## Crop-spraying multirotor, 10 litres

**Who needs it, and why**

Farm-machinery dealers sell it to spraying contractors, who treat terraces, wet fields and small plots that a tractor cannot enter. Two people work from a van.

**Goals and targets**

- Carries 10 kg (10 litres) of liquid and can spray it all in one flight.
- Hovers with a full tank for 0.14 h (about 8 minutes) on 4.1 kW.
- Weighs 16.5 kg with batteries and an empty tank.
- If any one motor stops, it can still land under control with a full tank.
- Treats a strip at least 4 m wide from 1 m above the crop.
- Packs into 600 mm wide, 1,500 mm long and 1,200 mm high. It is packed and set up by hand, without tools.
- Stands on a 15° slope, set up or packed.

**Loads and surroundings**

- Level hard landings at three times the take-off weight.
- A 20 N knock from any side at the outer end of the spraying gear.
- Spray, dust, and a rinse after each day's work.

**Must fit**

- Two battery packs that customers already own, in series for 44.4 V. Each is 22.2 V, 16 Ah, 190 x 76 x 65 mm and 1.95 kg.
- A hand-held filling spout of up to 28 mm, with nothing removed but the filling cap.

**Safety**

- The ground crew can stop every drive by hand, without relying on software.

**Volume and cost**

- 120 aircraft a year.
- Parts and labour of at most 6,000 euros, without batteries.

**Design reasoning**

## What has to be lifted

I add up the dry mass in groups: frame and canopy 2.8 kg, batteries 3.9, electronics 0.8, eight arms 5.8, eight rotors 1.5, landing gear 1.3, tank and pump 1.75, spray booms 1.1. That is about 18.9 kg, over the 16.5 kg target. I size everything for the heavier figure: 28.9 kg at take-off, or 284 N.

- Hover: 284 / 8 = 35 N per rotor. Full thrust is estimated at 75 N, and the arms are sized for 80 N.
- Hard landing: 3 x 284 = 850 N, or about 215 N per foot.
- Knock: 20 N at the boom tip.

## Staying up with one motor dead

A six-arm craft with alternating rotation can stay level and hold its heading after a failure only if the opposite rotor idles too. Four rotors then give 300 N against 266 N of weight, which is too little to steer with. With eight, the seven that remain balance at 50 + 42 + 50 N one way round and 50 + 50 + 21 + 21 N the other.

| Choice | Taken | Rejected | Why it loses |
|---|---|---|---|
| Rotors | eight, alternately above and below | six | 1.1 times the weight after a failure |
| Rotor levels | two, discs overlapping | one level, 20 mm between tips | ring radius grows from 635 to 758 mm; arms 123 mm longer, packed height just over the limit |
| Arm fold | upward | downward | 725 mm from pivot to blade tip, under a hinge 355 mm up |
| Nozzles | stayed booms | on the skids | at 1 m, 0.36 + 2.86 = 3.2 m of strip |
| Plates and tubes | aluminium | carbon laminate | lighter, but dearer sheet and tube; open until the buyer answers on the mass |

Neighbouring hubs are 486 mm apart under 560 mm propellers. Their planes lie 122 mm apart in height.

## Driving the rotors

Each propeller sits directly on a bought 180 rpm/V outrunner, with no gearing. Hovering takes 4,100 / 8 = 512 W per rotor. At 85% motor and controller efficiency and 4,450 rpm that is 0.93 N m, against 1.2 rated. Full thrust needs 0.93 x 75 / 35 = 2.0 N m, against 2.6 peak, of which the speed controller's limit of 40 A leaves 2.6 x 40 / 49 = 2.1. Two sealed 6900 bearings carry the shaft.

The potted speed controller lies in the motor mount, bonded to a lid that cools it. The same mount serves both levels, turned over.

## Eight arms that fold by hand

An arm is a 30 x 1 mm tube. At the socket's mouth, 80 N x 385 mm = 30.8 N m gives 48 MPa, well under the 276 MPa yield of 6061-T6.

The 6 mm pivot lies 16.5 mm above the tube's axis, so the arm swings up. A ball lock pin 33.7 mm from the pivot holds it: 80 x 445 / 33.7 = 1.06 kN, on a pin rated at 16 kN in double shear. A second hole in the tongue takes the same pin when the arm is upright. The blades must be turned along the arm first.

## Booms that hang like gates

Nozzles at 340, 757 and 1,160 mm to each side, with 110° fans, cover 2.3 + 2.9 = 5.2 m in still air from 1 m up. Six size 01 tips pass about 2.4 l/min at 3 bar, so 10 litres take just over 4 minutes. The pump gives 5 l/min.

An unstayed boom would load its hinge with 20 N x 1.0 m = 20 N m in a vertical knock. A stay to the frame turns that into about 180 N along a thin tube. Its upper ball lies on the boom's hinge line, so the boom swings to the tail without changing the stay's length. The low propellers pass about 20 mm above the stay.

## Liquid low, batteries high

The tank sits in the middle, between the legs, so emptying it hardly shifts the balance. It rests on two cross bars, and its floor falls to a trough where a strainer draws the last liquid. The packs lie side by side above the frame, under a domed canopy that clears their corners by about 20 mm.

The legs splay by 15°. Packed, 7.3 kg of arms and rotors sit about 715 mm up and the other 11.6 kg about 305 mm up, so the centre of mass is near 460 mm. The skids are 182 mm out and tip at about 21°. Upright legs, 103 mm out, would tip at about 13°.

## Keeping spray out, letting air in

Plates, panels in grooves, split grommets and a canopy gasket close the electronics bay. The barometer needs outside air, so one 4 mm port looks down at the tank's roof. It also drains condensation.

Arm leads run inside the tubes, with slack for the fold. The boom hoses cross under the hinges, so that swinging only bends them. A stop button at the tail opens the battery switch through its own contact. So does a radio stop with a hand-held button; its receiver is screwed to the top plate, under the canopy. Each arm has its own 50 A fuse.

## Making 120 a year

Arm pieces come to 960 a year. That suits programs and jigs better than casting tools.

| Pieces | Material | Process | What it asks of the shape |
|---|---|---|---|
| Frame plates, panels, battery tray, controller deck, propeller plates | 7075-T6 | laser | flat, 1.5 or 2 mm |
| Hinge blocks, sockets, mounts, lids, boom fittings | 6061-T6 | milling | pockets open to a cutter |
| Arm tubes, legs, skids, cross bars, rails, stays | 6061-T6 | sawing, drilling | straight, holes in a jig |
| Boom tubes | 7075-T6 | sawing, drilling | the same |
| Leg sockets, tray posts; mast | 6061-T6; 7075-T6 | turning, milling | round about one axis |
| Pivot and boom lock pins | 420 stainless | turning, hardening | round |
| Feet, rail tees | PA12 | powder printing | 0.4 mm play in the bores |
| Tank; necks | HDPE | rotation moulding; turning | 3 mm wall, welded necks |
| Tank plates | 5052-H32 | laser, one bend | relief at the bend |
| Caps | acetal | turning | threaded |
| Canopy | ASA | vacuum forming | one draw, routed rim |
| Gasket, seals and pads | foam, EPDM | laser | flat |
| Skid sleeves; power board | foam; FR4 | sawing; etching | cut from tube; flat |

Motors, propellers, controllers, battery switch, radio stop, pump, nozzles, ball lock pins and fittings are bought.

## Building and servicing it

Two side frames are joined by the cross bars. The hinges are built on the bench and screwed to the bottom plate, which goes onto the legs. Booms, power board and finished arms follow, then the panels and top plate. The tank slides in from the front. Batteries, propellers and canopy come last.

In service, four captive thumb screws free the canopy. The drain cap unscrews on the standing aircraft, and the strainer follows it out.

## Check against the brief

- **10 kg of liquid:** met; the tank holds an estimated 11.6 litres gross.
- **Sprayed in one flight:** met by calculation, just over 4 minutes, against about 8 of hovering.
- **0.14 h on 4.1 kW:** to be tested. 16 Ah x 0.8 / 92 A = 0.14 h, but the overlapping discs cost some efficiency. The 92 A follow from the 4.1 kW target, with nothing to spare; the real hover power at 28.9 kg has to be worked out, and if it is higher, the aircraft must become lighter.
- **16.5 kg:** missed, at about 18.9 kg. Aluminium plates and tubes account for part of it. Will the buyer accept 18.9 kg, or pay for carbon plates and tubes and lighter milled arm parts, whose saving and price have yet to be worked out?
- **One motor dead:** to be tested; the static balance asks 50 N of 75.
- **4 m strip:** to be tested, since rotor wash bends the fans.
- **Packed size:** met, at about 535 x 1,300 x 1,080 mm.
- **No tools:** met; ball lock pins on the arms, finger-tight screws on the booms.
- **15° slope:** met by estimate, about 21° packed, the worse case.
- **Hard landing:** to be tested. With 215 N at each skid end the skid sees 123 MPa. All 850 N on one end, which is no level landing, would bend it. The legs, cross-drilled 5.5 mm at the rail tees, have yet to be worked out.
- **20 N knock:** to be tested; 97 MPa in the boom tube.
- **Spray, dust and rinsing:** to be tested, also in the open motors. The port must stay open.
- **Battery packs:** met in size and voltage; side by side they take 152 x 190 mm of a 186 x 200 mm tray, and 2 x 22.2 = 44.4 V. The brief names neither their plugs nor their discharge rate: the buyer must confirm 25C, and plugs that suit the 10 mm anti-spark sockets.
- **28 mm spout:** met by a 40 mm bore, held at about 45°. An upright funnel does not fit under the nose.
- **Stop by hand:** to be tested. The button at the tail serves only while the rotors stand still, for filling and battery changes; once they turn, it lies inside the ring of discs, out of safe reach. So the crew carry a hand-held radio stop, whose receiver opens the battery switch through a relay of its own, with no software from button to relay. Its 25 mW are 14 dBm, and 200 m of open air take about 77 dB: 14 - 77 = -63 dBm arrive where -100 are needed, which leaves 37 dB for ground, packs and canopy. The relay opens only on the button's signal, so a dead link does not show, and the crew must try the stop before each flight. Its range has to be tested, and also that a lost signal does not trip it in flight.
- **Cost:** not costed; parts and labour must be priced against the 6,000 euros before release. Aluminium stock, one mount for both rotor levels and one clamp for nozzles and stays serve it.

Without limits, the electrical margins would be thin at peak. Eight motors would draw about 390 A, where the switch bears 400 A for 10 s and the packs give 25 x 16 = 400 A. Each arm's share, about 49 A, would lie just under its 50 A fuse. A switch that tripped in flight would drop the aircraft, so each speed controller is set to at most 40 A, or 320 A for eight, and within 10 s the flight controller caps the throttle to bring the total down to 200 A, which the switch bears continuously; hovering takes 92 A. Full thrust needs an estimated 49 x 2.0 / 2.6 = 38 A per rotor, so a thrust test must show that 40 A is enough. The same test gives the throttle at 200 A. The cap acts on the throttle common to all rotors, not on each one's: 200 / 8 = 25 A would leave a rotor only about 75 x (25 / 38)^(2/3) = 57 N, little above the 50 N that a dead motor asks.

No aircraft may be released without the radio stop and the two current limits, all three tested. The model below has no lighter parts yet; those wait for the buyer's answer and do not hold up release on safety grounds.

design.py (build123d, millimetres) builds the pieces and their assembly, and ends with product, the parts list, where each made piece names the folder of its shop programs. Its other words: bodies: what moves as one, the first standing still; joins: how the copies of a body hold; joints: a tree, each at 0 in the pose drawn; stops: copies that meet at the end of a range; cables: drawn only; order: each copy with the way it comes from, and how far; show: about six seconds of the product at work; carries: the load of its use; yearly: how many are made in a year; spec: the ratings, loads, sizes and flows of such a product; drives: what moves each axis; tools: tool points with their payload; balances: it walks, flies, swims or balances. Part 1 of 4:

FILE: design.py
"""Spraying multirotor, 10 litres: eight folding arms, their rotors alternately above and below, and a stayed boom."""
from math import acos, atan2, cos, degrees, hypot, radians, sin, tan

from build123d import *


UP = (Align.CENTER, Align.CENTER, Align.MIN)
DOWN = (Align.CENTER, Align.CENTER, Align.MAX)
CLEAR = {3: 3.4, 4: 4.5, 5: 5.5}  # clearance holes by thread
COARSE = {3: 0.5, 4: 0.7, 5: 0.8, 6: 1, 8: 1.25}
LEAD_IN = 0.5
SLIP = 0.1  # play of a tube in a machined bore
PRINT_SLIP = 0.4  # and in a printed one
G14_D, G14_PITCH, G14_L = 13.16, 1.337, 7  # G1/4 pipe thread, ISO 228

# Rotor layout: the boom lies along x, the nose points to -y
ARMS = 8
ROTOR_R, ARM_Z = 635, 338
ARM_ANGLES = [(k + 0.5) * 360 / ARMS for k in range(ARMS)]
HANGS = [k % 2 for k in range(ARMS)]  # every second motor hangs under its arm, so that the discs can overlap
BLADE_ANGLES = [-20, -20, -20, -20, -40, -28, 15, 0]

PLATE_T, BAY_H = 2, 48
FLOOR_Z, ROOF_Z = ARM_Z - BAY_H / 2, ARM_Z + BAY_H / 2
BELLY_Z, TOP_Z = FLOOR_Z - PLATE_T, ROOF_Z + PLATE_T
FRAME_FLAT, ARM_TAB_R, TOP_R = 146, 178, 180
HATCH_R, HATCH_BACK, POST_LAND = 128, 100, 22
NOSE_W, NOSE_Y = 92, -220
PANEL_T, PANEL_R, PANEL_L, PANEL_H = 1.5, 142, 78.5, BAY_H - 0.1  # the panels stand in grooves of the hinge blocks, bedded all round in sealant
GROMMET_HOLE, GROMMET_OD, GROMMET_LIP = 12, 16, 1.5
FLOOR_GROMMET_Y, PANEL_GROMMET_X = 112, 21
STATIC_PORT_D = 4  # in the middle of the floor, sheltered by the tank: it gives the barometer the outside air's pressure, and drains the bay

# Leads, by outside diameter; each grommet is split, and has a bore of its own for each lead
MAIN_LEAD, PUMP_LEAD, STOP_LEAD, NOSE_LEAD, PHASE_LEAD, COAX = 8, 5, 4, 3, 3, 1.8
ARM_LEADS = [(2.7, -1.5, 4.2), (-2.7, -1.5, 4.2), (0, 3, 2.4)]  # plus, minus and signal: y and z from the arm's axis, and diameter
NOSE_LEAD_XS = (2, -2)  # antenna and camera
PHASE_LEAD_R, PHASE_LEAD_ANGLES = 2.2, (20, 140, 260)  # about the lead bush's axis

# Stop button on a tab at the tail, outside the canopy
STOP_TAB_W, STOP_Y, STOP_M, STOP_DEEP, STOP_COLLAR_D, STOP_COLLAR_H = 44, 203, 16, 20, 20, 5
STOP_HEAD_D, STOP_HEAD_H, STOP_RISE, STOP_STEM_D, STOP_TRAVEL, STOP_NUT_H = 30, 14, 27, 13, 4, 4

# Receiver of the radio stop, on the top plate beside the hatch; its screws lie inside the side panel
RECEIVER_X, RECEIVER_W, RECEIVER_L, RECEIVER_H, RECEIVER_LEAD = 144, 30, 56, 16, 3
RECEIVER_TAPS, RECEIVER_PAD = [(-9, y) for y in (-18, 18)], (64, 0)

# Arm hinge, about the pivot's radius and the arm's axis
PIVOT_R, PIVOT_Z, PIVOT_D, PIVOT_BOSS, FOLD = 190, 16.5, 6, 7.5, 90
BLOCK_W, BLOCK_BACK, BLOCK_FRONT, CHEEK_Z, CHEEK_CORNER = 39.5, -58, 20, -2, 8
FORK_W, FORK_PLAY, WELL_BACK, WELL_CORNER = 23.5, 0.2, -53, 7.5
BRIDGE_BACK, BRIDGE_FRONT, BRIDGE_Z = -16, -8, 15  # joins the cheeks, and ends the fold
BLOCK_HOLES = [(x, side * (BLOCK_W + FORK_W) / 4) for x in (-52, -28) for side in (-1, 1)]
BLOCK_TAP, GROOVE_X, GROOVE_W, GROOVE_DEEP = 9, -45, 3, 2.5
WINDOWS, WINDOW_CORNER = [((-41, -18), (9, 36)), ((-23, -16), (26, 25))], 3.5  # lower back corner, and size
WAY_D, SOCKET_WAY_D = 22, 18  # cable way through block and mount, and through the socket; an XT60 plug passes both
PIN_HEAD_D, PIN_HEAD_H, PIN_PLAY, PIN_GRIP, PIN_GROOVE_D, PIN_GROOVE_W, PIN_END = 9, 2, 0.04, BLOCK_W + 0.3, 5, 0.8, 2
LATCH_AT, LATCH_D, LATCH_GRIP, LATCH_TIP, LATCH_BALL, BALL_PROUD = (12, -15), 6, 40, 7, 2.2, 0.5  # a ball lock pin through both cheeks and the tongue
LATCH_SHOULDER, LATCH_HANDLE_D, LATCH_HANDLE_H, LATCH_TRAVEL = 2, 18, 13, 2.5
LATCH_OUT = LATCH_GRIP + LATCH_TIP + 2
LATCH_FREE = LATCH_GRIP + LATCH_TIP - (BLOCK_W - FORK_W) / 2 + 0.5  # drawn so far, it frees the tongue and stays in one cheek
BALL_AT, BALL_SINK = ((LATCH_D - LATCH_BALL) / 2 + BALL_PROUD, 0, -LATCH_GRIP - LATCH_BALL / 2), BALL_PROUD + 0.05

# Arm: tube, pinch sleeves and motor mount
TUBE_D, TUBE_WALL = 30, 1
TUBE_SEAT_D = TUBE_D + 0.02  # bored H7 for h10 drawn tube, so that the short pinch sleeves close on it
SLEEVE_D, EAR_Y, EAR_H = 36, 25, 14
PINCH_AT, PINCH_Y, PINCH_SEAT, PINCH_HEAD_D = (7, 17), 20.5, 5, 6
SLIT_W, SLIT_SAW_D, SLIT_SAW_Y, SLIT_RUN = 1.5, 40, 31, 14.5
CLOCK_D, CLOCK_L, CLOCK_AT = 3, 6, 6  # a spring pin near each end of the tube sets the rotor upright and keeps it on
SOCKET_NECK, SOCKET_MOUTH, SOCKET_DEPTH = BLOCK_FRONT, 60, 38
TONGUE_W, TONGUE_TOP, TONGUE_LOW, TONGUE_CHIN, SPUR_R, SPUR_ROOT = FORK_W - FORK_PLAY, PIVOT_Z - BRIDGE_FRONT, -21.5, 6, 6.5, 7.5
SLOT_W, SLOT_TOP, SLOT_FRONT, SLOT_CORNER, SLOT_WAY_END = 16, 11.5, 17, 5.5, 12  # the leads bend in this hollow of the tongue
MOUNT_W, MOUNT_MOUTH, MOUNT_DEPTH, MOUNT_BACK, MOUNT_NOSE, MOUNT_CORNER, MOUNT_ROUND = 50, -90, 30, -56, 42, 12, 5
DECK_Z, DECK_T, LID_Z, LID_T, LID_RECESS, LID_GAP = 19, 4, -13, 6, 3, 0.2
BAY_X, BAY_L, BAY_W, BAY_CORNER, BAY_TIP, BAY_TIP_W = -9.5, 77, 46, 5.5, 39.5, 20  # room for the speed controller
LID_HOLES, LID_TAP = [(x, y) for x in (-52, 33) for y in (-15, 15)], 7.5
PHASE_X, PHASE_HOLE_D = -23, 11
BREATHER_AT, BREATHER_HOLE, BREATHER_D, BREATHER_BARB = (-4, -4), 6, 9, 2  # x and z on one flank of the mount
TUBE_START = PIVOT_R + SOCKET_MOUTH - SOCKET_DEPTH
TUBE_L = ROTOR_R + MOUNT_MOUTH + MOUNT_DEPTH - TUBE_START
ESC_X, ESC_L, ESC_W, ESC_H, ESC_CORNER, ESC_SEAT, ESC_PLAY = -4, 60, 40, 14, 5.5, 4, 0.5
BULLET_X, BULLET_YS, BULLET_Z, BULLET_D, BULLET_PIN, BULLET_L = -4, (7, 12, 17), ESC_H + 4, 3.5, 5, 12  # phase sockets on the controller's back
ESC_Z = LID_Z - ESC_SEAT

# 6215 outrunner
MOTOR_D, MOTOR_H, MOTOR_BASE_D, MOTOR_BASE_T, MOTOR_PCD = 70, 40, 60, 6.5, 36
STATOR_D, STATOR_Z, STATOR_H, STATOR_BORE, STATOR_SLOTS, COIL_OVER = 62, 12, 15, 26, 24, 3.5
MAGNETS, MAGNET_T, AIR_GAP = 28, 2, 0.4
SHAFT_D, SHAFT_PILOT, BEARING_D, BEARING_W, BEARING_ZS = 10, 4, 22, 6, (2, 25)  # 6900 bearings
BELL_Z, BELL_SHOULDER = 7, 34

# Propeller 22 x 7.2, bought: carbon laminate on a foam core, balanced
# Each row of the blade: radius, width, pitch angle, thickness and the share of it above the chord
PROP_HUB_D, PROP_HUB_T, PROP_PCD, PROP_BORE, PROP_EDGE, PROP_PLATE_D = 30, 4.5, 20, 10.05, 0.7, 28
BLADE = [(7, 23, 0, 4.2, 0.5), (20, 26, 3, 4.3, 0.5), (35, 33, 13, 4.4, 0.55), (52, 43, 21, 4.4, 0.65), (72, 50, 22, 4.3, 0.7), (100, 53, 16.5, 4, 0.7),
         (135, 50, 12, 3.6, 0.7), (170, 45, 9.5, 3.2, 0.7), (205, 39, 8, 2.7, 0.7), (235, 32, 7, 2.3, 0.7), (257, 25, 6.5, 1.9, 0.7), (271, 17, 6, 1.6, 0.65), (280, 8, 6, 1.3, 0.6)]
AEROFOIL = [(0.8, 0.4), (0.55, 0.82), (0.3, 1), (0.12, 0.82), (0.03, 0.46)]  # share of the chord from the nose, share of the thickness
PROP_Z = DECK_Z + MOTOR_H + PROP_HUB_T / 2

# Canopy
DOME_R, DOME_T, DOME_SKIRT, DOME_FOOT_R = 172, 1.6, 14, 4
GASKET_W, GASKET_T, GASKET_SET = 6, 5, 3.5  # width, and thickness free and squeezed
CATCH_R, CATCH_TAB_R, CATCH_ANGLES = 187, 9, (45, 135, 225, 315)
BUSH_D, BUSH_HOLE, BUSH_L, BUSH_THREAD, BUSH_RECESS = 10, 6, 8.5, 6, 1  # the bushes end the gasket's squeeze
CATCH_HEAD_D, CATCH_HEAD_H, CATCH_NECK_D, CATCH_NECK_L, CATCH_L = 16, 9, 3.2, 8, 13  # a clip on its neck keeps each thumb screw in the canopy

# Batteries and electronics under the canopy
BATTERY_W, BATTERY_L, BATTERY_H = 76, 190, 65
TRAY_W, TRAY_L, POST_D, POST_H, POST_TAP, PAD_T = 186, 200, 8, 25, 8, 2
POSTS = [(x, y) for x in (-86, 86) for y in (-75, 75)]
STRAP_W, STRAP_T, STRAP_YS = 20, 1.5, (-45, 45)
TRAY_Z = TOP_Z + POST_H
BATTERY_Z = TRAY_Z + PLATE_T + PAD_T
INLET_XS, INLET_Y, INLET_W, INLET_L, INLET_DEEP, INLET_PITCH, INLET_FLANGE_T, INLET_PLUG_H = (-26, 26), 114, 32, 17, 18, 42, 6, 22
INLET_POLES = (-8, 8)  # minus and plus
BOARD_R, BOARD_T, BOARD_POST_H, DECK_POST_H = 76, 2, 10, 25
BOARD_HOLES = [(x, y) for x in (-48, 48) for y in (-48, 48)]
BOARD_Z = FLOOR_Z + BOARD_POST_H
OUTLET_R, OUTLET_L, OUTLET_W, OUTLET_H, OUTLET_PLUG_L, OUTLET_PITCH = 64, 15, 15.5, 8, 12, 7.2  # XT60
SIGNAL_AT, PUMP_PAD, CAMERA_PAD, RIBBON_PAD = (68, 14.5), (0, 64), (0, -64), (0, -40)
SWITCH_PITCH, SWITCH_W, SWITCH_L, SWITCH_UNDER, SWITCH_OVER, SWITCH_TAB_T = 50, 36, 30, 4, 11, 2
LUG_T, LUG_REACH, LUG_D = 2, 24, 7.5
TERMINAL_X, TERMINAL_Y, TERMINAL_D, TERMINAL_H, TERMINAL_HOLE, OUTLET_HOLE = 22, 28, 12, 9, 8, 2.7
TERMINALS = [(-TERMINAL_X, TERMINAL_Y), (TERMINAL_X, TERMINAL_Y - SWITCH_PITCH), (TERMINAL_X, TERMINAL_Y)]  # minus, plus behind the main switch, plus ahead of it
TERMINAL_Z = BOARD_Z + BOARD_T + TERMINAL_H
FC_L, FC_W, FC_H, FC_PAD_T = 68, 44, 15, 4
FC_DECK_Z = BOARD_Z + BOARD_T + DECK_POST_H
FC_Z = FC_DECK_Z + PLATE_T + FC_PAD_T

# Nose: radio, camera and antenna mast; the radio has two aerials under the floor
RADIO_X, RADIO_W, RADIO_H, RADIO_T, RADIO_PITCH = -9, 40, 42, 14, 28
CAMERA_AT, CAMERA_W, CAMERA_L, CAMERA_H, CAMERA_PITCH, LEAD_HOLE_D = (-29, -198), 38, 30, 38, 22, 8
WHIP_L, SMA_D, SMA_PITCH, SMA_FLAT, SMA_L, SMA_NUT_H = 82, 6.35, 0.706, 2.75, 9.6, 1.6  # SMA, 1/4-36, with its flat against turning
AERIAL_X, AERIAL_KNEE, AERIAL_LEAN, JACK_H = 124, 20, 45, 8
MAST_Y, MAST_D, MAST_BORE, MAST_L, MAST_M, MAST_FOOT, MAST_HEAD, MAST_NECK_D, MAST_NECK_L = -205, 12, 6, 116, 10, 13, 10, 8.5, 1.85
MAST_FLAT, MAST_PILOT = 4, 1.8  # a flat at each end of the mast turns the compass to the nose
ANTENNA_D, ANTENNA_H, COLLAR_D, COLLAR_H = 104, 12, 18, 10

# Landing gear
GEAR_D, GEAR_WALL, SPLAY = 16, 1, 15
SKID_X, SKID_Z, SKID_L, LEG_Y = 182, 16, 486, 130
CUSHION_D = 2 * SKID_Z
FOOT_D, FOOT_W, FOOT_H, TUBE_STOP, FOOT_LEG_BOLT, CROSS_Z, CROSS_SLEEVE, CROSS_BOLT = 24, 36, 60, 12, 50, 48, 42, 30
CUSHION_L = SKID_L / 2 - LEG_Y - FOOT_W / 2
WEB_T, WEB_FOOT = 8, (-8, 8)  # the web under each cross bar's sleeve
BOOM_Z = 172


def leg_x(z):
    """Where a leg's axis is at this height."""
    return SKID_X - (z - SKID_Z) * tan(radians(SPLAY))


def up_leg(z):
    """How far up the leg from the skid this height lies."""
    return (z - SKID_Z) / cos(radians(SPLAY))


LEG_FLANGE_D, LEG_FLANGE_T, LEG_SLEEVE_D, LEG_SLEEVE_L, LEG_DEPTH, LEG_BOLT = 44, 9, 20, 52, 38, 38
LEG_HOLES = [(x, y) for x in (-9, 9) for y in (-14, 14)]
LEG_LAND_R, LEG_LAND_BLEND = LEG_FLANGE_D / 2 + 2, 30  # the bottom plate round each leg socket
LEG_L = up_leg(BELLY_Z) - (LEG_SLEEVE_L - LEG_DEPTH) - TUBE_STOP
CROSS_L = 2 * (leg_x(CROSS_Z) - TUBE_STOP)
RAIL_D, RAIL_X, RAIL_L, RAIL_TAP = 14, leg_x(BOOM_Z), 2 * (LEG_Y - TUBE_STOP), 12
TEE_H, TEE_SLEEVE, TEE_D = 36, 34, 21

# Tank, about the middle of its bottom
TANK_W, TANK_L, TANK_H, TANK_WALL, TANK_Z = 200, 296, 206, 3, CROSS_Z + GEAR_D / 2
TANK_WAIST_Y, TANK_GROOVE_Z, TANK_CORNER, TANK_THROAT, TANK_EDGE = 128, 138, 10, 5, 8
SUMP_Y, SUMP_FLAT, SUMP_DEEP = 118, 14, 24  # the floor falls to a trough between the cross bars
BROW_L, FILLER_AT, FILLER_LEAN = 80, 31, 30  # the filler stands on the tank's brow, and leans out from under the nose
FILLER_M, FILLER_PITCH, FILLER_H, FILLER_BORE, FILLER_RELIEF = 50, 3, 50, 40, 5
DRAIN_Z, DRAIN_M, DRAIN_PITCH, DRAIN_H, DRAIN_BORE, DRAIN_RELIEF = 2, 32, 2, 16, 22, 3.15  # in the right wall, at the end of the trough
NECK_LIP, SEAL_T, SEAL_SET = 2, 2, 1.7
FILLER_CAP_D, FILLER_CAP_H, FILLER_CAP_DEPTH, VENT_D = 58, 23, 19, 6
DRAIN_CAP_D, DRAIN_CAP_H, DRAIN_CAP_DEPTH, CAP_RELIEF, CAP_EDGE = 40, 30, 13, 5, 1
TANK_PAD_T, TANK_PAD_SET = 4, 2.7  # foam between tank and plates, free and squeezed
BAND_Y, BAND_END_R, BAND_DROP, BAND_FLAT, BAND_BEND = TANK_L / 2 + TANK_PAD_SET, 12, 48, 76, 2
BAND_FLANGE_X, BAND_LIP, BAND_EAR, BAND_RELIEF, BAND_PLAY = 121, 16, 30, 2.5, 1.5
TANK_LEDGE_Z = BOOM_Z + BAND_END_R - PLATE_T - BAND_PLAY - TANK_Z
PUMP_Z, PUMP_HOLES, PUMP_FOOT_T, PUMP_AXIS_Y, PUMP_PORT_Z, PUMP_TOP = 152, [(x, z) for x in (-31, 31) for z in (-14, 14)], 3, 26, 56, 79
ELBOW_H, ELBOW_REACH, BRANCH_H, BRANCH_REACH, SUCTION_X = 17.5, 30, 15, 24, 45
TAIL_L, STRAINER_L, STRAINER_H, STRAINER_TAIL_Z, STRAINER_REACH = 28, 36, 13, 8, 36

# Boom, about its hinge
HINGE_X, SWING, BOOM_D, BOOM_WALL, BOOM_TIP = 170, 90, 15, 1.5, 1172
BRACKET_BACK, BRACKET_WALL, BRACKET_FRONT, BRACKET_W, BRACKET_TOP, SHELF_Z, SHELF_T, BRACKET_SCREW_YS = -41, -17, 26, 52, 11, -10, 10, (-14, 14)
BOOM_LOCK_AT, BOOM_PIVOT_D, BOOM_PIVOT_L = (10, -20), 8, 20
HANDS = (1, -1)  # the left knuckle is the right one mirrored, so that both booms swing to the tail
LOCK_M, LOCK_THREAD, LOCK_NECK_D, LOCK_NECK_L, LOCK_D, LOCK_L, LOCK_HEAD_D, LOCK_HEAD_H = 8, 11, 6.2, 2, 5, 17, 16, 6
LOCK_PLAY, RING_BORE, RING_CORD = 0.15, 7.5, 1.5  # the O-ring under the head is squeezed by a fifth, and keeps the pin from shaking loose
LOCK_FREE, LOCK_OFF = 5 * 360, 9 * 360  # unscrewed until the boom is free, and until it is off its thread
KNUCKLE_T, KNUCKLE_W, KNUCKLE_NECK, KNUCKLE_MOUTH, KNUCKLE_DEPTH, KNUCKLE_BOLT, KNUCKLE_LUG, KNUCKLE_WAIST = 9.8, 20, 14, 58, 40, 40, -28, 30
BOOM_START = HINGE_X + KNUCKLE_MOUTH - KNUCKLE_DEPTH
NOZZLE_XS, STAY_X = (340, 757, 1160), 722
CLAMP_L, CLAMP_BACK, CLAMP_EAR, CLAMP_TOP, CLAMP_FOOT, CLAMP_SCREW_Y = 18, -10, 15, 10, -14, 11
HOSE_DROP, HOSE_PORT = 18, 26
NOZZLE_STUD, NOZZLE_SHOULDER = 5.5, -3.5  # each nozzle is turned until its fan lies along the boom, and held by a jam nut

# Stay, between two M5 rod ends; the upper ball lies on the boom's hinge line
STAY_D, STAY_WALL, STAY_L, STAY_TAP, STAY_EAR_W, WASHER_T = 8, 2, 514, 14, 28, 1
ROD_END_D, ROD_END_B, ROD_END_C, ROD_END_HEAD, ROD_END_BALL, ROD_END_H, ROD_END_TL = 5, 8, 6, 18, 11.11, 33, 20
BALL_SEAT = ROD_END_B / 2 + WASHER_T
STAY_LOW_Z, STAY_HIGH_Z = BOOM_Z - CLAMP_FOOT + BALL_SEAT, BELLY_Z - BALL_SEAT
STAY_SPAN, STAY_SLOPE = hypot(STAY_X - HINGE_X, STAY_HIGH_Z - STAY_LOW_Z), degrees(atan2(STAY_HIGH_Z - STAY_LOW_Z, STAY_X - HINGE_X))
STAY_GAP = (STAY_SPAN - STAY_L) / 2


def turned(point, angle):
    """A point of the plane, turned anticlockwise about the origin."""
    a = radians(angle)
    return point[0] * cos(a) - point[1] * sin(a), point[0] * sin(a) + point[1] * cos(a)


def tangent(centre, radius, point, side):
    """Where a line from the point touches the circle; side 1 is anticlockwise from the point."""
    dx, dy = point[0] - centre[0], point[1] - centre[1]
    a = atan2(dy, dx) + side * acos(radius / hypot(dx, dy))
    return centre[0] + radius * cos(a), centre[1] + radius * sin(a)


def cross_pattern(pcd):
    return [turned((pcd / 2, 0), 45 + 90 * k) for k in range(4)]


# ---------------------------------------------------------------- centre frame
PLATE_HOLES = [turned((PIVOT_R + x, y), a) for a in ARM_ANGLES for x, y in BLOCK_HOLES]
LEG_TOPS = [(sx * leg_x(BELLY_Z), sy * LEG_Y) for sx in (1, -1) for sy in (-1, 1)]
CATCHES = [turned((CATCH_R, 0), a) for a in CATCH_ANGLES]


def flatted(d, flat, play=0):
    """A round with one flat, which looks toward the nose."""
    with BuildSketch() as key:
        Circle(d / 2 + play)
        with Locations((0, -flat - play)):
            Rectangle(d, d, align=(Align.CENTER, Align.MAX), mode=Mode.SUBTRACT)
    return key.sketch


def leg_lands():
    """Each leg socket stands on plate that spans from one hinge block's tab to the next."""
    leg = LEG_TOPS[1]
    far, near = (turned((ARM_TAB_R, side * BLOCK_W / 2), a) for a, side in zip(ARM_ANGLES, (1, -1)))
    start, end = tangent(leg, LEG_LAND_R, far, 1), tangent(leg, LEG_LAND_R, near, -1)
    far_axis, near_axis = ([turned((r, 0), a) for r in (FRAME_FLAT, ARM_TAB_R)] for a in ARM_ANGLES[:2])
    with BuildSketch() as lands:
        with BuildLine():
            Polyline(end, near, *near_axis[::-1], *far_axis, far, start)
            RadiusArc(start, end, -LEG_LAND_R)
        make_face()
        fillet(lands.vertices().sort_by_distance((*near, 0))[0], LEG_LAND_BLEND)
        mirror(about=Plane.XZ)
        mirror(about=Plane.YZ)
    return lands.sketch


def make_bottom_plate():
    with BuildPart() as plate:
        with BuildSketch() as outline:
            RegularPolygon(FRAME_FLAT, ARMS, major_radius=False, rotation=ARM_ANGLES[0])
            with PolarLocations(ARM_TAB_R / 2, ARMS, ARM_ANGLES[0]):
                RectangleRounded(ARM_TAB_R, BLOCK_W, 3)
            add(leg_lands())
            SlotCenterToCenter(2 * HINGE_X, STAY_EAR_W)  # ears for the stays
            with GridLocations(2 * AERIAL_X, 0, 2, 1):
                add(flatted(SMA_D, SMA_FLAT, SLIP), mode=Mode.SUBTRACT)
            with GridLocations(2 * HINGE_X, 0, 2, 1):
                Circle(CLEAR[5] / 2, mode=Mode.SUBTRACT)
            with Locations(*PLATE_HOLES, *[(x + u, y + v) for x, y in LEG_TOPS for u, v in LEG_HOLES]):
                Circle(CLEAR[4] / 2, mode=Mode.SUBTRACT)
            with Locations(*BOARD_HOLES):
                Circle(CLEAR[3] / 2, mode=Mode.SUBTRACT)
            with Locations((0, FLOOR_GROMMET_Y)):
                Circle(GROMMET_HOLE / 2, mode=Mode.SUBTRACT)
            Circle(STATIC_PORT_D / 2, mode=Mode.SUBTRACT)
        extrude(amount=PLATE_T)
    return plate.part


def canopy_rim():
    """Outline that top plate, gasket and canopy share: a circle with four tabs."""
    with BuildSketch() as rim:
        Circle(TOP_R)
        for angle in CATCH_ANGLES[:2]:
            SlotCenterToCenter(2 * CATCH_R, 2 * CATCH_TAB_R, rotation=angle)
        fillet([v for v in rim.vertices() if abs(hypot(v.X, v.Y) - TOP_R) < 0.01 and min(abs(v.X), abs(v.Y)) > 1], 6)
    return rim.sketch


def hatch():
    """The opening over the boards; it leaves a land for each tray post, and a strip for the battery sockets."""
    with BuildSketch() as opening:
        Circle(HATCH_R)
        with Locations((0, HATCH_BACK)):
            Rectangle(2 * HATCH_R, HATCH_R, align=(Align.CENTER, Align.MIN), mode=Mode.SUBTRACT)
        for x, y in POSTS:
            SlotCenterPoint((1.5 * x, 1.5 * y), (x, y), POST_LAND, mode=Mode.SUBTRACT)
        fillet(opening.vertices().filter_by(lambda v: hypot(v.X, v.Y) > HATCH_R - 0.01 and abs(v.Y) > 1), 3)
    return opening.sketch


def make_top_plate():
    with BuildPart() as plate:
        with BuildSketch():
            add(canopy_rim())
            with Locations((0, NOSE_Y / 2)):
                RectangleRounded(NOSE_W, -NOSE_Y, 8)
            SlotCenterPoint((0, STOP_Y / 2), (0, STOP_Y), STOP_TAB_W)
            add(hatch(), mode=Mode.SUBTRACT)
            with Locations((0, STOP_Y)):
                Circle(STOP_M / 2 + SLIP, mode=Mode.SUBTRACT)
            with Locations(*PLATE_HOLES, *POSTS):
                Circle(CLEAR[4] / 2, mode=Mode.SUBTRACT)
            with Locations(*CATCHES):
                Circle(BUSH_HOLE / 2, mode=Mode.SUBTRACT)
            with Locations(*[(x, INLET_Y) for x in INLET_XS]):
                Rectangle(INLET_W + 0.6, INLET_L + 0.6, mode=Mode.SUBTRACT)
                with GridLocations(INLET_PITCH, 0, 2, 1):
                    Circle(CLEAR[3] / 2, mode=Mode.SUBTRACT)
            with Locations(CAMERA_AT):
                Circle(LEAD_HOLE_D / 2, mode=Mode.SUBTRACT)
                with GridLocations(CAMERA_PITCH, 0, 2, 1):
                    Circle(CLEAR[3] / 2, mode=Mode.SUBTRACT)
            with Locations((0, MAST_Y)):
                add(flatted(MAST_M, MAST_FLAT, SLIP), mode=Mode.SUBTRACT)
            with Locations(*[(RECEIVER_X + x, y) for x, y in RECEIVER_TAPS]):
                Circle(CLEAR[3] / 2, mode=Mode.SUBTRACT)
        extrude(amount=PLATE_T)
    return plate.part


def make_side_panel():
    with BuildPart() as panel:
        Box(PANEL_L, PANEL_H, PANEL_T, align=UP)
    return panel.part


def make_rear_panel():
    with BuildPart() as panel:
        add(make_side_panel())
        Hole(GROMMET_HOLE / 2)
    return panel.part


def make_front_panel():
    with BuildPart() as panel:
        with BuildSketch():
            Rectangle(PANEL_L, PANEL_H)
            with Locations((PANEL_GROMMET_X, 0)):
                Circle(GROMMET_HOLE / 2, mode=Mode.SUBTRACT)
            with Locations((RADIO_X, 0)):
                Circle(LEAD_HOLE_D / 2, mode=Mode.SUBTRACT)
                with GridLocations(RADIO_PITCH, 0, 2, 1):
                    Circle(CLEAR[3] / 2, mode=Mode.SUBTRACT)
        extrude(amount=PANEL_T)
    return panel.part


# ---------------------------------------------------------------- arm hinge
LATCH_FOLDED = turned((LATCH_AT[0], LATCH_AT[1] - PIVOT_Z), -FOLD)
SPUR_AT = (LATCH_FOLDED[0], LATCH_FOLDED[1] + PIVOT_Z)  # the tongue's second hole, which meets the pin when the arm is folded


def block_profile():
    """The open arm lies against the cheeks' fronts."""
    top = BAY_H / 2
    crest = tangent((0, PIVOT_Z), PIVOT_BOSS, (BLOCK_FRONT, CHEEK_Z), 1)
    with BuildSketch() as profile:
        with BuildLine():
            Polyline(crest, (BLOCK_FRONT, CHEEK_Z), (BLOCK_FRONT, -top), (BLOCK_BACK, -top), (BLOCK_BACK, top), (0, top))
            RadiusArc((0, top), crest, PIVOT_BOSS)
        make_face()
        fillet(profile.vertices().sort_by_distance((BLOCK_FRONT, -top, 0))[0], CHEEK_CORNER)
    return profile.sketch


def block_windows():
    with BuildSketch() as windows:
        for corner, size in WINDOWS:
            with Locations(corner):
                RectangleRounded(*size, WINDOW_CORNER, align=Align.MIN)
    return windows.sketch


def block_well(front):
    with BuildSketch() as well:
        with Locations((WELL_BACK, 0)):
            RectangleRounded(front - WELL_BACK, FORK_W, WELL_CORNER, align=(Align.MIN, Align.CENTER))
    return well.sketch


def make_hinge_block():
    with BuildPart() as block:
        with BuildSketch(Plane.XZ):
            add(block_profile())
            add(block_windows(), mode=Mode.SUBTRACT)
            with Locations((0, PIVOT_Z)):
                Circle(PIVOT_D / 2, mode=Mode.SUBTRACT)
            with Locations(LATCH_AT):
                Circle(LATCH_D / 2, mode=Mode.SUBTRACT)
        extrude(amount=BLOCK_W / 2, both=True)
        with Locations((BRIDGE_FRONT, 0)):
            Box(BAY_H, FORK_W, BAY_H, align=(Align.MIN, Align.CENTER, Align.CENTER), mode=Mode.SUBTRACT)  # the fork
        extrude(block_well(BRIDGE_BACK), BAY_H / 2, both=True, mode=Mode.SUBTRACT)
        extrude(Plane.XY.offset(BRIDGE_Z) * block_well(0), -BAY_H, mode=Mode.SUBTRACT)  # the spur swings under the bridge
        with Locations(Plane.YZ.offset(BRIDGE_FRONT)):
            Hole(WAY_D / 2, BRIDGE_FRONT - BLOCK_BACK)
        with Locations((GROOVE_X, 0)), GridLocations(0, BLOCK_W, 1, 2):
            Box(GROOVE_W, 2 * GROOVE_DEEP, BAY_H, mode=Mode.SUBTRACT)
        for face in (Plane.XY.offset(BAY_H / 2), Plane((0, 0, -BAY_H / 2), (1, 0, 0), (0, 0, -1))):
            with Locations(face), Locations(*BLOCK_HOLES):
                Cylinder(2, BLOCK_TAP, align=DOWN, mode=Mode.SUBTRACT)
                Cylinder(1.65, BLOCK_TAP + 2, align=DOWN, mode=Mode.SUBTRACT)
    return block.part


def sleeve_section():
    """A round sleeve drawn out into an ear for the pinch screws."""
    upper, lower = (tangent((0, 0), SLEEVE_D / 2, (EAR_Y, side * EAR_H / 2), side) for side in (1, -1))
    with BuildSketch() as section:
        with BuildLine():
            Polyline(lower, (EAR_Y, -EAR_H / 2), (EAR_Y, EAR_H / 2), upper)
            ThreePointArc(upper, (-SLEEVE_D / 2, 0), lower)
        make_face()
    return section.sketch


def pinch_sleeve(length, depth):
    """Slit clamp for an arm tube; its mouth lies at x = 0 and looks along +x."""
    with BuildPart() as sleeve:
        extrude(Plane.YZ * sleeve_section(), -length, dir=(1, 0, 0))
        with Locations(Plane.YZ):
            Cylinder(TUBE_SEAT_D / 2, depth, align=DOWN, mode=Mode.SUBTRACT)
            Cone(TUBE_SEAT_D / 2, TUBE_SEAT_D / 2 + LEAD_IN, LEAD_IN, align=DOWN, mode=Mode.SUBTRACT)
        with BuildSketch():
            with Locations((0, SLIT_SAW_Y)):
                SlotCenterToCenter(2 * SLIT_RUN, SLIT_SAW_D)
        extrude(amount=SLIT_W / 2, both=True, mode=Mode.SUBTRACT)
        with Locations(*[(-x, PINCH_Y) for x in PINCH_AT]):
            Cylinder(1.5, SLEEVE_D, mode=Mode.SUBTRACT)
            Cylinder(CLEAR[3] / 2, SLEEVE_D, align=UP, mode=Mode.SUBTRACT)
            with Locations((0, 0, PINCH_SEAT)):
                Cylinder(PINCH_HEAD_D / 2, SLEEVE_D, align=UP, mode=Mode.SUBTRACT)
        with Locations((CLOCK_AT - depth, 0)):
            Cylinder(CLOCK_D / 2, SLEEVE_D, align=UP, mode=Mode.SUBTRACT)
    return sleeve.part


def tongue_profile(front=SOCKET_NECK):
    """Folded, its top lies against the block's bridge, and its spur has swung down to the pin."""
    root, heel, chin = (-PIVOT_BOSS, SPUR_ROOT), (-PIVOT_BOSS, TONGUE_TOP), (TONGUE_CHIN, TONGUE_LOW)
    upper, lower = tangent(SPUR_AT, SPUR_R, root, 1), tangent(SPUR_AT, SPUR_R, chin, -1)
    with BuildSketch() as profile:
        with BuildLine():
            Polyline(lower, chin, (front, TONGUE_LOW), (front, TONGUE_TOP), heel, root, upper)
            ThreePointArc(upper, (SPUR_AT[0] - SPUR_R, SPUR_AT[1]), lower)
        make_face()
        for corner, radius in ((root, WELL_CORNER), (heel, -BRIDGE_FRONT)):
            fillet(profile.vertices().sort_by_distance((*corner, 0))[0], radius)
    return profile.sketch


def tongue_slot():
    with BuildSketch() as slot:
        with Locations((SLOT_FRONT, 0)):
            RectangleRounded(SLOT_FRONT - SPUR_AT[0] + 2 * SPUR_R, SLOT_W, SLOT_CORNER, align=(Align.MAX, Align.CENTER))
    return slot.sketch


def make_arm_socket():
    with BuildPart() as socket:
        with BuildSketch(Plane.XZ):
            add(tongue_profile())
            with Locations((0, PIVOT_Z)):
                Circle(PIVOT_D / 2, mode=Mode.SUBTRACT)
            with Locations(LATCH_AT, SPUR_AT):
                Circle(LATCH_D / 2, mode=Mode.SUBTRACT)
        extrude(amount=TONGUE_W / 2, both=True)
        with Locations(Location((SOCKET_MOUTH, 0, 0), (180, 0, 0))):
            add(pinch_sleeve(SOCKET_MOUTH - SOCKET_NECK, SOCKET_DEPTH))
        extrude(Plane.XY.offset(SLOT_TOP) * tongue_slot(), -BAY_H, mode=Mode.SUBTRACT)
        with Locations(Plane.YZ.offset(SLOT_WAY_END)):
            Cylinder(SOCKET_WAY_D / 2, SOCKET_MOUTH, align=UP, mode=Mode.SUBTRACT)
    return socket.part


def make_arm_pin():
    """Ball lock pin; its shoulder lies on z = 0."""
    with BuildPart() as pin:
        Cylinder((LATCH_D - PIN_PLAY) / 2, LATCH_GRIP + LATCH_TIP, align=DOWN)
        chamfer(pin.edges().sort_by(Axis.Z)[0], 0.9)
        Cylinder(5, LATCH_SHOULDER, align=UP)
        Cylinder(LATCH_D / 2, LATCH_SHOULDER + LATCH_HANDLE_H / 2, align=UP)
        with Locations((0, 0, LATCH_SHOULDER + LATCH_HANDLE_H / 2)):
            Box(LATCH_D + 3, LATCH_D + 3, 2, align=DOWN)  # the stem's square head, which the handle is moulded round
        with Locations(Plane.YZ.offset(BALL_AT[0] - BALL_SINK - LATCH_BALL / 2)), Locations(BALL_AT[1:]):
            Cylinder((LATCH_BALL + PIN_PLAY) / 2, LATCH_D, align=UP, mode=Mode.SUBTRACT)
    return pin.part


def make_arm_pin_ball():
    """Stands proud behind the far cheek, and can sink only while the button is pressed."""
    with BuildPart() as ball:
        Sphere(LATCH_BALL / 2)
    return ball.part


def make_arm_pin_handle():
    with BuildPart() as handle:
        with Locations((0, 0, LATCH_SHOULDER)):
            Cylinder(LATCH_HANDLE_D / 2, LATCH_HANDLE_H, align=UP)
        fillet(handle.edges().filter_by(GeomType.CIRCLE), 1.5)
        Hole(LATCH_D / 2)
        add(make_arm_pin(), mode=Mode.SUBTRACT)
        with Locations((0, 0, LATCH_SHOULDER + LATCH_HANDLE_H)):
            Cylinder(LATCH_D / 2 + 0.15, LATCH_TRAVEL + 2.2, align=DOWN, mode=Mode.SUBTRACT)
    return handle.part


def make_arm_pin_button():
    with BuildPart() as button:
        with Locations((0, 0, LATCH_SHOULDER + LATCH_HANDLE_H - 2)):
            Cylinder(LATCH_D / 2, LATCH_TRAVEL + 3, align=UP)
        fillet(button.edges().sort_by(Axis.Z)[-1], 0.6)
    return button.part


def make_pivot_pin():
    with BuildPart() as pin:
        Cylinder(PIN_HEAD_D / 2, PIN_HEAD_H, align=DOWN)
        Cylinder((PIVOT_D - PIN_PLAY) / 2, PIN_GRIP + PIN_GROOVE_W + PIN_END, align=UP)
        chamfer(pin.edges().group_by(Axis.Z)[-1], LEAD_IN)
        with BuildSketch(Plane.XY.offset(PIN_GRIP)):  # groove for a DIN 6799 clip 5
            Circle(PIVOT_D)
            Circle(PIN_GROOVE_D / 2, mode=Mode.SUBTRACT)
        extrude(amount=PIN_GROOVE_W, mode=Mode.SUBTRACT)
    return pin.part


def make_arm_grommet():
    """Seals the cable way, and grips the leads, so that folding pulls on their slack and not on their plugs."""
    with BuildPart() as grommet:
        Cylinder(WAY_D / 2 + 0.8, WELL_BACK - BLOCK_BACK, align=UP)
        Cylinder(WAY_D / 2 + 2.5, GROMMET_LIP, align=DOWN)
        for y, z, d in ARM_LEADS:
            with Locations((-z, y)):
                Hole(d / 2)
    return grommet.part


# ---------------------------------------------------------------- arm and rotor
def tube(d, wall, length, holes=()):
    """A tube along z from 0, with cross holes given as (z, diameter, axis)."""
    with BuildPart() as piece:
        with BuildSketch():
            Circle(d / 2)
            Circle(d / 2 - wall, mode=Mode.SUBTRACT)
        extrude(amount=length)
        for z, size, axis in holes:
            with Locations((0, 0, z)):
                Cylinder(size / 2, 2 * d, rotation=(0, 90, 0) if axis == "X" else (90, 0, 0), mode=Mode.SUBTRACT)
    return piece.part


ARM_CROSS_HOLES = [(z, CLOCK_D, "X") for z in (CLOCK_AT, TUBE_L - CLOCK_AT)]  # drilled in line, in one jig


def make_arm_tube():
    return tube(TUBE_D, TUBE_WALL, TUBE_L, ARM_CROSS_HOLES)


def mount_plan(back):
    with BuildSketch() as plan:
        with Locations((back, 0)):
            Rectangle(MOUNT_NOSE - back, MOUNT_W, align=(Align.MIN, Align.CENTER))
        fillet(plan.vertices().group_by(Axis.X)[-1], MOUNT_CORNER)
    return plan.sketch


def controller_bay():
    with BuildSketch() as bay:
        with Locations((BAY_X, 0)):
            RectangleRounded(BAY_L, BAY_W, BAY_CORNER)
        RectangleRounded(2 * BAY_TIP, BAY_TIP_W, BAY_CORNER)
    return bay.sketch


def make_motor_mount():
    with BuildPart() as mount:
        extrude(Plane.XY.offset(LID_Z) * mount_plan(MOUNT_BACK), DECK_Z - LID_Z)
        fillet(mount.edges().group_by(Axis.Z)[-1].sort_by(Axis.X)[1:], MOUNT_ROUND)
        extrude(Plane.XY.offset(LID_Z) * controller_bay(), DECK_Z - DECK_T - LID_Z, mode=Mode.SUBTRACT)
        with Locations(Location((MOUNT_MOUTH, 0, 0), (0, 0, 180))):
            add(pinch_sleeve(MOUNT_BACK - MOUNT_MOUTH, MOUNT_DEPTH))
        with Locations(Plane.YZ):
            Cylinder(WAY_D / 2, -MOUNT_MOUTH, align=DOWN, mode=Mode.SUBTRACT)
        with Locations((0, 0, DECK_Z)):
            with Locations(*cross_pattern(MOTOR_PCD)):
                Hole(CLEAR[4] / 2, DECK_T)
            with Locations((PHASE_X, 0)):
                Hole(PHASE_HOLE_D / 2, DECK_T)
        with Locations((0, 0, LID_Z)), Locations(*LID_HOLES):
            Cylinder(1.5, LID_TAP, align=UP, mode=Mode.SUBTRACT)
            Cylinder(1.25, LID_TAP + 2, align=UP, mode=Mode.SUBTRACT)
        with Locations(Plane.XZ), Locations(BREATHER_AT):
            Cylinder(BREATHER_HOLE / 2, MOUNT_W, align=DOWN, mode=Mode.SUBTRACT)
    return mount.part


def make_breather():
    """Snaps into the mount's wall; its membrane lets the warm bay breathe, and keeps the spray out."""
    wall = (MOUNT_W - BAY_W) / 2
    with BuildPart() as breather:
        Cylinder(BREATHER_D / 2, 2, align=UP)
        fillet(breather.edges().group_by(Axis.Z)[-1], 1.2)
        Cylinder((BREATHER_HOLE - SLIP) / 2, wall, align=DOWN)
        with Locations((0, 0, -wall)):
            Cone(BREATHER_HOLE / 2 - 0.4, BREATHER_HOLE / 2 + 0.3, BREATHER_BARB, align=DOWN)
        Cylinder(BREATHER_HOLE / 2 - 0.8, wall + BREATHER_BARB, align=DOWN, mode=Mode.SUBTRACT)
        with PolarLocations(0, 2, angular_range=180):  # four springy legs
            Box(BREATHER_D, 1.2, wall + BREATHER_BARB, align=DOWN, mode=Mode.SUBTRACT)
    return breather.part


def controller_seat():
    with BuildSketch() as seat:
        with Locations((ESC_X, 0)):
            RectangleRounded(ESC_L + 2 * ESC_PLAY, ESC_W + 2 * ESC_PLAY, ESC_CORNER + ESC_PLAY)
    return seat.sketch


def make_mount_lid():
    """Closes the mount and cools the speed controller; its joint face lies on z = 0, on a film of non-setting flange sealant."""
    with BuildPart() as lid:
        extrude(mount_plan(MOUNT_BACK + LID_GAP), -LID_T)
        fillet(lid.edges().group_by(Axis.Z)[0].sort_by(Axis.X)[1:], MOUNT_ROUND)
        extrude(controller_bay(), -LID_RECESS, mode=Mode.SUBTRACT)
        extrude(controller_seat(), -ESC_SEAT, mode=Mode.SUBTRACT)
        with Locations(*LID_HOLES):
            Hole(CLEAR[3] / 2)
    return lid.part


def make_speed_controller():
    with BuildPart() as case:
        with BuildSketch():
            RectangleRounded(ESC_L, ESC_W, ESC_CORNER)
        extrude(amount=ESC_H)
        with Locations((BULLET_X, BULLET_YS[1], ESC_H)):
            Box(BULLET_PIN + 2, ESC_W - 2 * BULLET_YS[1], 2 * (BULLET_Z - ESC_H), align=(Align.MAX, Align.CENTER, Align.MIN))
        with Locations(Plane.YZ.offset(BULLET_X)), Locations(*[(y, BULLET_Z) for y in BULLET_YS]):
            Hole(BULLET_D / 2, BULLET_PIN + 0.5)
    return case.part


def make_phase_plug():
    """Sleeved bullet plug; one at a time, they pass the deck's hole before the lead bush goes in."""
    with BuildPart() as plug:
        Cylinder(BULLET_D / 2 + 0.6, BULLET_L, align=UP)
        Cylinder(BULLET_D / 2 + 0.01, BULLET_PIN, align=DOWN)
        chamfer(plug.edges().group_by(Axis.Z)[0], LEAD_IN)
    return plug.part


def make_lead_bush():
    """Closed round the three phase leads, it keeps what runs through the open motor off their plugs."""
    with BuildPart() as bush:
        Cylinder(PHASE_HOLE_D / 2 + GROMMET_LIP, GROMMET_LIP, align=DOWN)
        Cylinder(PHASE_HOLE_D / 2 + 0.1, DECK_T + MOTOR_BASE_T, align=UP)
        with Locations(*[turned((PHASE_LEAD_R, 0), a) for a in PHASE_LEAD_ANGLES]):
            Hole(PHASE_LEAD / 2)
    return bush.part


def make_motor_base():
    with BuildPart() as base:
        with BuildSketch():
            Circle(MOTOR_BASE_D / 2)
            with PolarLocations(-PHASE_X, 4):
                Circle(PHASE_HOLE_D / 2, mode=Mode.SUBTRACT)
            with Locations(*cross_pattern(MOTOR_PCD)):
                Circle(2, mode=Mode.SUBTRACT)
        extrude(amount=MOTOR_BASE_T)
        Cylinder(STATOR_BORE / 2, BEARING_ZS[1] + BEARING_W, align=UP)
        Hole(BEARING_D / 2 - 1.5)
        Cylinder(BEARING_D / 2, BEARING_ZS[0] + BEARING_W, align=UP, mode=Mode.SUBTRACT)
        with Locations((0, 0, BEARING_ZS[1])):
            Cylinder(BEARING_D / 2, BEARING_W, align=UP, mode=Mode.SUBTRACT)
    return base.part


def make_motor_stator():
    with BuildPart() as stator:
        with Locations((0, 0, STATOR_Z + STATOR_H / 2)):
            Cylinder(STATOR_D / 2, STATOR_H)
            Cylinder(STATOR_D / 2 - 2, STATOR_H + 2 * COIL_OVER)  # the coils stand out of the stack
            Cylinder(STATOR_BORE / 2, MOTOR_H, mode=Mode.SUBTRACT)
            with PolarLocations(STATOR_D / 2, STATOR_SLOTS, 180 / STATOR_SLOTS):
                Box(24, 1.2, MOTOR_H, mode=Mode.SUBTRACT)
    return stator.part


def make_motor_bearing():
    with BuildPart() as bearing:
        Cylinder(BEARING_D / 2, BEARING_W, align=UP)
        Hole(SHAFT_D / 2 + 0.02)
        with BuildSketch(Plane.XY, Plane.XY.offset(BEARING_W - 0.4)):  # the seals lie below the rings' faces
            Circle(BEARING_D / 2 - 1.8)
            Circle(SHAFT_D / 2 + 1.8, mode=Mode.SUBTRACT)
        extrude(amount=0.4, mode=Mode.SUBTRACT)
    return bearing.part


def make_motor_bell():
    rim, ring, hub, under = MOTOR_D / 2, STATOR_D / 2 + AIR_GAP + MAGNET_T, PROP_HUB_D / 2, BEARING_ZS[1] + BEARING_W
    with BuildPart() as bell:
        with BuildSketch(Plane.XZ):
            Polygon((0, 0.5), (6.5, 0.5), (6.5, BEARING_ZS[0] - 0.05), (SHAFT_D / 2, BEARING_ZS[0] - 0.05), (SHAFT_D / 2, under + 0.05), (6.5, under + 0.05), (6.5, under + 1),
                    (hub, under + 1), (hub + 3, BELL_SHOULDER + 0.5), (ring, under + 0.5), (ring, BELL_Z), (rim, BELL_Z), (rim, BELL_SHOULDER - 1.5), (rim - 1.5, BELL_SHOULDER),
                    (hub, MOTOR_H - 2), (hub, MOTOR_H), (SHAFT_D / 2, MOTOR_H), (SHAFT_D / 2, MOTOR_H + SHAFT_PILOT), (0, MOTOR_H + SHAFT_PILOT), align=None)
        revolve(axis=Axis.Z)
        with BuildSketch(Plane.XY.offset(under)):  # air windows between six spokes
            with PolarLocations(25.5, 6):
                RectangleRounded(11, 17, 4)
        extrude(amount=MOTOR_H, mode=Mode.SUBTRACT)
        with Locations((0, 0, MOTOR_H)), Locations(*cross_pattern(PROP_PCD)):
            Cylinder(1.5, 7, align=DOWN, mode=Mode.SUBTRACT)
    return bell.part


def make_motor_magnets():
    inner = STATOR_D / 2 + AIR_GAP
    with BuildPart() as magnets:
        with BuildSketch(Plane.XY.offset(STATOR_Z)):
            Circle(inner + MAGNET_T)
            Circle(inner, mode=Mode.SUBTRACT)
            with PolarLocations(inner, MAGNETS):
                Rectangle(1.4 * MAGNET_T, 1.2, mode=Mode.SUBTRACT)
        extrude(amount=STATOR_H)
    return magnets.part


def blade_section(x, width, angle, thick, above, hand):
    def point(along, rise):
        y = width * (0.5 - along)
        return hand * y, y * tan(radians(angle)) + rise

    upper = [point(1, PROP_EDGE / 2), *(point(u, max(t * thick * above, PROP_EDGE / 2)) for u, t in AEROFOIL)]
    lower = [point(1, -PROP_EDGE / 2), *(point(u, -max(t * thick * (1 - above), PROP_EDGE / 2)) for u, t in AEROFOIL)]
    with BuildSketch(Plane.YZ.offset(x)) as section:
        with BuildLine():
            Spline(*upper, point(0, 0), *lower[::-1])
            Line(lower[0], upper[0])
        make_face()
    return section.sketch


def propeller(hand):
    """Hand 1 turns anticlockwise, seen from above; the hub's middle is the origin."""
    with BuildPart() as blade:
        loft([blade_section(*row, hand) for row in BLADE])
    with BuildPart() as prop:
        Cylinder(PROP_HUB_D / 2, PROP_HUB_T, rotation=(0, 0, 90))
        with PolarLocations(0, 2):
            add(blade.part)
        Hole(PROP_BORE / 2)
        with Locations(*cross_pattern(PROP_PCD)):
            Hole(CLEAR[3] / 2)
    return prop.part


def make_upper_propeller():
    return propeller(-1)


def make_lower_propeller():
    return propeller(1)


def make_propeller_plate():
    with BuildPart() as plate:
        with BuildSketch():
            Circle(PROP_PLATE_D / 2)
            with Locations(*cross_pattern(PROP_PCD)):
                Circle(CLEAR[3] / 2, mode=Mode.SUBTRACT)
        extrude(amount=PLATE_T)
    return plate.part


# ---------------------------------------------------------------- canopy and what it covers
def dome_section(grow, flange_r):
    """Half section of the room under the canopy, grown outward; the flange's underside lies on z = 0."""
    r, lean = DOME_R - DOME_T + grow, radians(4)
    crown = DOME_R - DOME_T + grow
    start = (r * cos(lean), r * sin(lean))
    foot = (start[0] + (start[1] - grow) * tan(lean), grow)
    with BuildSketch(Plane.XZ) as section:
        with BuildLine():
            Polyline(start, foot, (flange_r, grow), (flange_r, -DOME_SKIRT), (0, -DOME_SKIRT), (0, crown))
            RadiusArc((0, crown), start, r)
        make_face()
        fillet(section.vertices().sort_by_distance((*foot, 0))[0], DOME_FOOT_R - grow)
    return section.sketch


def make_canopy():
    with BuildPart() as canopy:
        revolve(dome_section(DOME_T, CATCH_R + 2 * CATCH_TAB_R), Axis.Z)
        revolve(dome_section(0, CATCH_R + 3 * CATCH_TAB_R), Axis.Z, mode=Mode.SUBTRACT)
        extrude(canopy_rim(), 2 * DOME_R, both=True, mode=Mode.INTERSECT)
        with Locations(*CATCHES):
            Hole(CLEAR[4] / 2)
    return canopy.part


def make_canopy_gasket():
    with BuildPart() as gasket:
        with BuildSketch():
            add(canopy_rim())
            Circle(TOP_R - GASKET_W, mode=Mode.SUBTRACT)
            with Locations(*CATCHES):
                Circle(BUSH_D / 2 + 0.2, mode=Mode.SUBTRACT)
        extrude(amount=GASKET_T)
    return gasket.part


def make_battery_tray():
    with BuildPart() as tray:
        with BuildSketch():
            RectangleRounded(TRAY_W, TRAY_L, 10)
            with GridLocations(18, 58, 8, 3):
                SlotOverall(46, 10, rotation=90, mode=Mode.SUBTRACT)
            with Locations(*[(side * (BATTERY_W + STRAP_T / 2), y) for side in (-1, 1) for y in STRAP_YS]):
                RectangleRounded(STRAP_T + 2, STRAP_W + 2, 1, mode=Mode.SUBTRACT)
            with Locations(*POSTS):
                Circle(CLEAR[4] / 2, mode=Mode.SUBTRACT)
        extrude(amount=PLATE_T)
    return tray.part


def make_battery_pad():
    with BuildPart() as pad:
        with BuildSketch():
            RectangleRounded(2 * BATTERY_W - 4, BATTERY_L - 4, 6)
            with GridLocations(BATTERY_W - 2, BATTERY_L / 2 - 2, 2, 2):
                RectangleRounded(BATTERY_W - 26, BATTERY_L / 2 - 26, 6, mode=Mode.SUBTRACT)
        extrude(amount=PAD_T)
    return pad.part

def make_tray_post():
    with BuildPart() as post:
        Cylinder(POST_D / 2, POST_H, align=UP)
        Hole(1.65)
        Cylinder(2, POST_TAP, align=UP, mode=Mode.SUBTRACT)
        with Locations((0, 0, POST_H)):
            Cylinder(2, POST_TAP, align=DOWN, mode=Mode.SUBTRACT)
    return post.part


def make_battery():
    with BuildPart() as pack:
        Box(BATTERY_W, BATTERY_L, BATTERY_H, align=UP)
        fillet(pack.edges().filter_by(Axis.Y), 4)
    return pack.part


def make_battery_strap():
    """A closed loop round both packs and the tray; the tray's underside is z = 0."""
    height = PLATE_T + PAD_T + BATTERY_H
    with BuildPart() as strap:
        with BuildSketch(Plane.XZ):
            with Locations((0, height / 2)):
                RectangleRounded(2 * (BATTERY_W + STRAP_T), height + 2 * STRAP_T, 1 + STRAP_T)
                RectangleRounded(2 * BATTERY_W, height, 1, mode=Mode.SUBTRACT)
        extrude(amount=STRAP_W / 2, both=True)
    return strap.part


def make_battery_socket():
    with BuildPart() as socket:
        with BuildSketch():
            RectangleRounded(INLET_PITCH + 9, INLET_L + 4, 3)
            with GridLocations(INLET_PITCH, 0, 2, 1):
                Circle(1.5, mode=Mode.SUBTRACT)
        extrude(amount=INLET_FLANGE_T)
        Box(INLET_W, INLET_L, INLET_DEEP, align=DOWN)
        with Locations((0, 0, INLET_FLANGE_T)):
            Box(INLET_W - 4, INLET_L - 3, 12, align=DOWN, mode=Mode.SUBTRACT)
    return socket.part


def make_battery_plug():
    with BuildPart() as plug:
        Box(INLET_W, INLET_L, INLET_PLUG_H, align=UP)
        fillet(plug.edges().filter_by(Axis.Z), 3)
        Box(INLET_W - 4, INLET_L - 2.96, 11.5, align=DOWN)  # a tight push fit
    return plug.part


def make_power_board():
    with BuildPart() as board:
        with BuildSketch():
            Circle(BOARD_R)
            with Locations(*BOARD_HOLES):
                Circle(1.6, mode=Mode.SUBTRACT)
            with Locations(*TERMINALS):
                Circle(TERMINAL_HOLE / 2, mode=Mode.SUBTRACT)
            with PolarLocations(OUTLET_R, ARMS, ARM_ANGLES[0]), GridLocations(0, OUTLET_PITCH, 1, 2):
                Circle(OUTLET_HOLE / 2, mode=Mode.SUBTRACT)
        extrude(amount=BOARD_T)
    return board.part


def make_power_terminal():
    with BuildPart() as terminal:
        Cylinder(TERMINAL_D / 2, TERMINAL_H, align=UP)
        Cylinder(TERMINAL_HOLE / 2 - 0.1, BOARD_T, align=DOWN)
        Hole(3)
    return terminal.part


def make_main_switch():
    """Its two tabs lie on z = 0, on two of the board's terminals."""
    with BuildPart() as switch:
        with BuildSketch():
            SlotCenterToCenter(SWITCH_PITCH, TERMINAL_D + 2, rotation=90)
            with GridLocations(0, SWITCH_PITCH, 1, 2):
                Circle(3.2, mode=Mode.SUBTRACT)
        extrude(amount=SWITCH_TAB_T)
        with BuildSketch(Plane.XY.offset(-SWITCH_UNDER)):
            RectangleRounded(SWITCH_W, SWITCH_L, 2)
        extrude(amount=SWITCH_UNDER + SWITCH_OVER)
        with Locations((0, 0, SWITCH_OVER)), GridLocations(5, 0, 6, 1):  # cooling fins
            Box(2.5, SWITCH_L, 3, align=DOWN, mode=Mode.SUBTRACT)
    return switch.part


def make_stop_body():
    """Its collar seals on z = 0; the contacts and the lead are potted in its barrel."""
    with BuildPart() as body:
        Cylinder(STOP_COLLAR_D / 2, STOP_COLLAR_H, align=UP)
        fillet(body.edges().group_by(Axis.Z)[-1], 1.2)
        Cylinder(STOP_M / 2, STOP_DEEP, align=DOWN)
        with Locations((0, 0, STOP_COLLAR_H)):
            Hole(STOP_STEM_D / 2 + 0.15, STOP_TRAVEL + 3)
    return body.part


def make_stop_head():
    with BuildPart() as head:
        with Locations((0, 0, STOP_RISE)):
            Cylinder(STOP_HEAD_D / 2, STOP_HEAD_H, align=DOWN)
            fillet(head.edges().group_by(Axis.Z)[-1], STOP_HEAD_H / 2)
            fillet(head.edges().group_by(Axis.Z)[0], 1.5)
            Cylinder(STOP_STEM_D / 2, STOP_RISE - STOP_COLLAR_H + 3, align=DOWN)
    return head.part


def make_stop_receiver():
    with BuildPart() as case:
        Box(RECEIVER_W, RECEIVER_L, RECEIVER_H, align=UP)
        fillet(case.edges().filter_by(Axis.Z), 3)
        with Locations(*RECEIVER_TAPS):
            Cylinder(1.5, 8, align=UP, mode=Mode.SUBTRACT)
    return case.part


def make_cable_lug():
    """Its wire leaves along +x."""
    palm, barrel = 12, 11
    with BuildPart() as lug:
        with BuildSketch():
            Circle(palm / 2)
            Rectangle(palm / 2 + 0.1, palm, align=(Align.MIN, Align.CENTER))
            Circle(3.2, mode=Mode.SUBTRACT)
        extrude(amount=LUG_T)
        with BuildSketch(Plane.YZ.offset(palm / 2)), Locations((0, LUG_T / 2)):
            RectangleRounded(palm, LUG_T, 0.4)
        with BuildSketch(Plane.YZ.offset(LUG_REACH - barrel)), Locations((0, LUG_D / 2)):
            RectangleRounded(LUG_D, LUG_D, LUG_D / 2 - 0.02)
        loft()
        with Locations(Plane.YZ.offset(LUG_REACH)), Locations((0, LUG_D / 2)):
            Cylinder(LUG_D / 2, barrel, align=DOWN)
            Cylinder(2.75, barrel, align=DOWN, mode=Mode.SUBTRACT)
    return lug.part


def make_arm_outlet():
    """XT60 board socket, lying along x from its pins."""
    with BuildPart() as outlet:
        with Locations((OUTLET_L / 2, 0)):
            Box(OUTLET_L, OUTLET_W, OUTLET_H, align=UP)
        chamfer(outlet.edges().filter_by(Axis.X).group_by(Axis.Y)[0], 2)  # the key
        with Locations(Plane.YZ.offset(OUTLET_L)), Locations((0, OUTLET_H / 2)), GridLocations(OUTLET_PITCH, 0, 2, 1):
            Cylinder(2, 8, align=DOWN, mode=Mode.SUBTRACT)
        with Locations((0, 0, 1)), GridLocations(0, OUTLET_PITCH, 1, 2):
            Cylinder(OUTLET_HOLE / 2 - 0.1, 2 * (BOARD_T + 2))  # solder pins
    return outlet.part


def make_arm_plug():
    with BuildPart() as plug:
        with Locations((OUTLET_PLUG_L / 2, 0)):
            Box(OUTLET_PLUG_L, OUTLET_W, OUTLET_H, align=UP)
        chamfer(plug.edges().filter_by(Axis.X).group_by(Axis.Y)[0], 2)
        with Locations(Plane.YZ), Locations((0, OUTLET_H / 2)), GridLocations(OUTLET_PITCH, 0, 2, 1):
            Cylinder(2, 7, align=DOWN)
    return plug.part
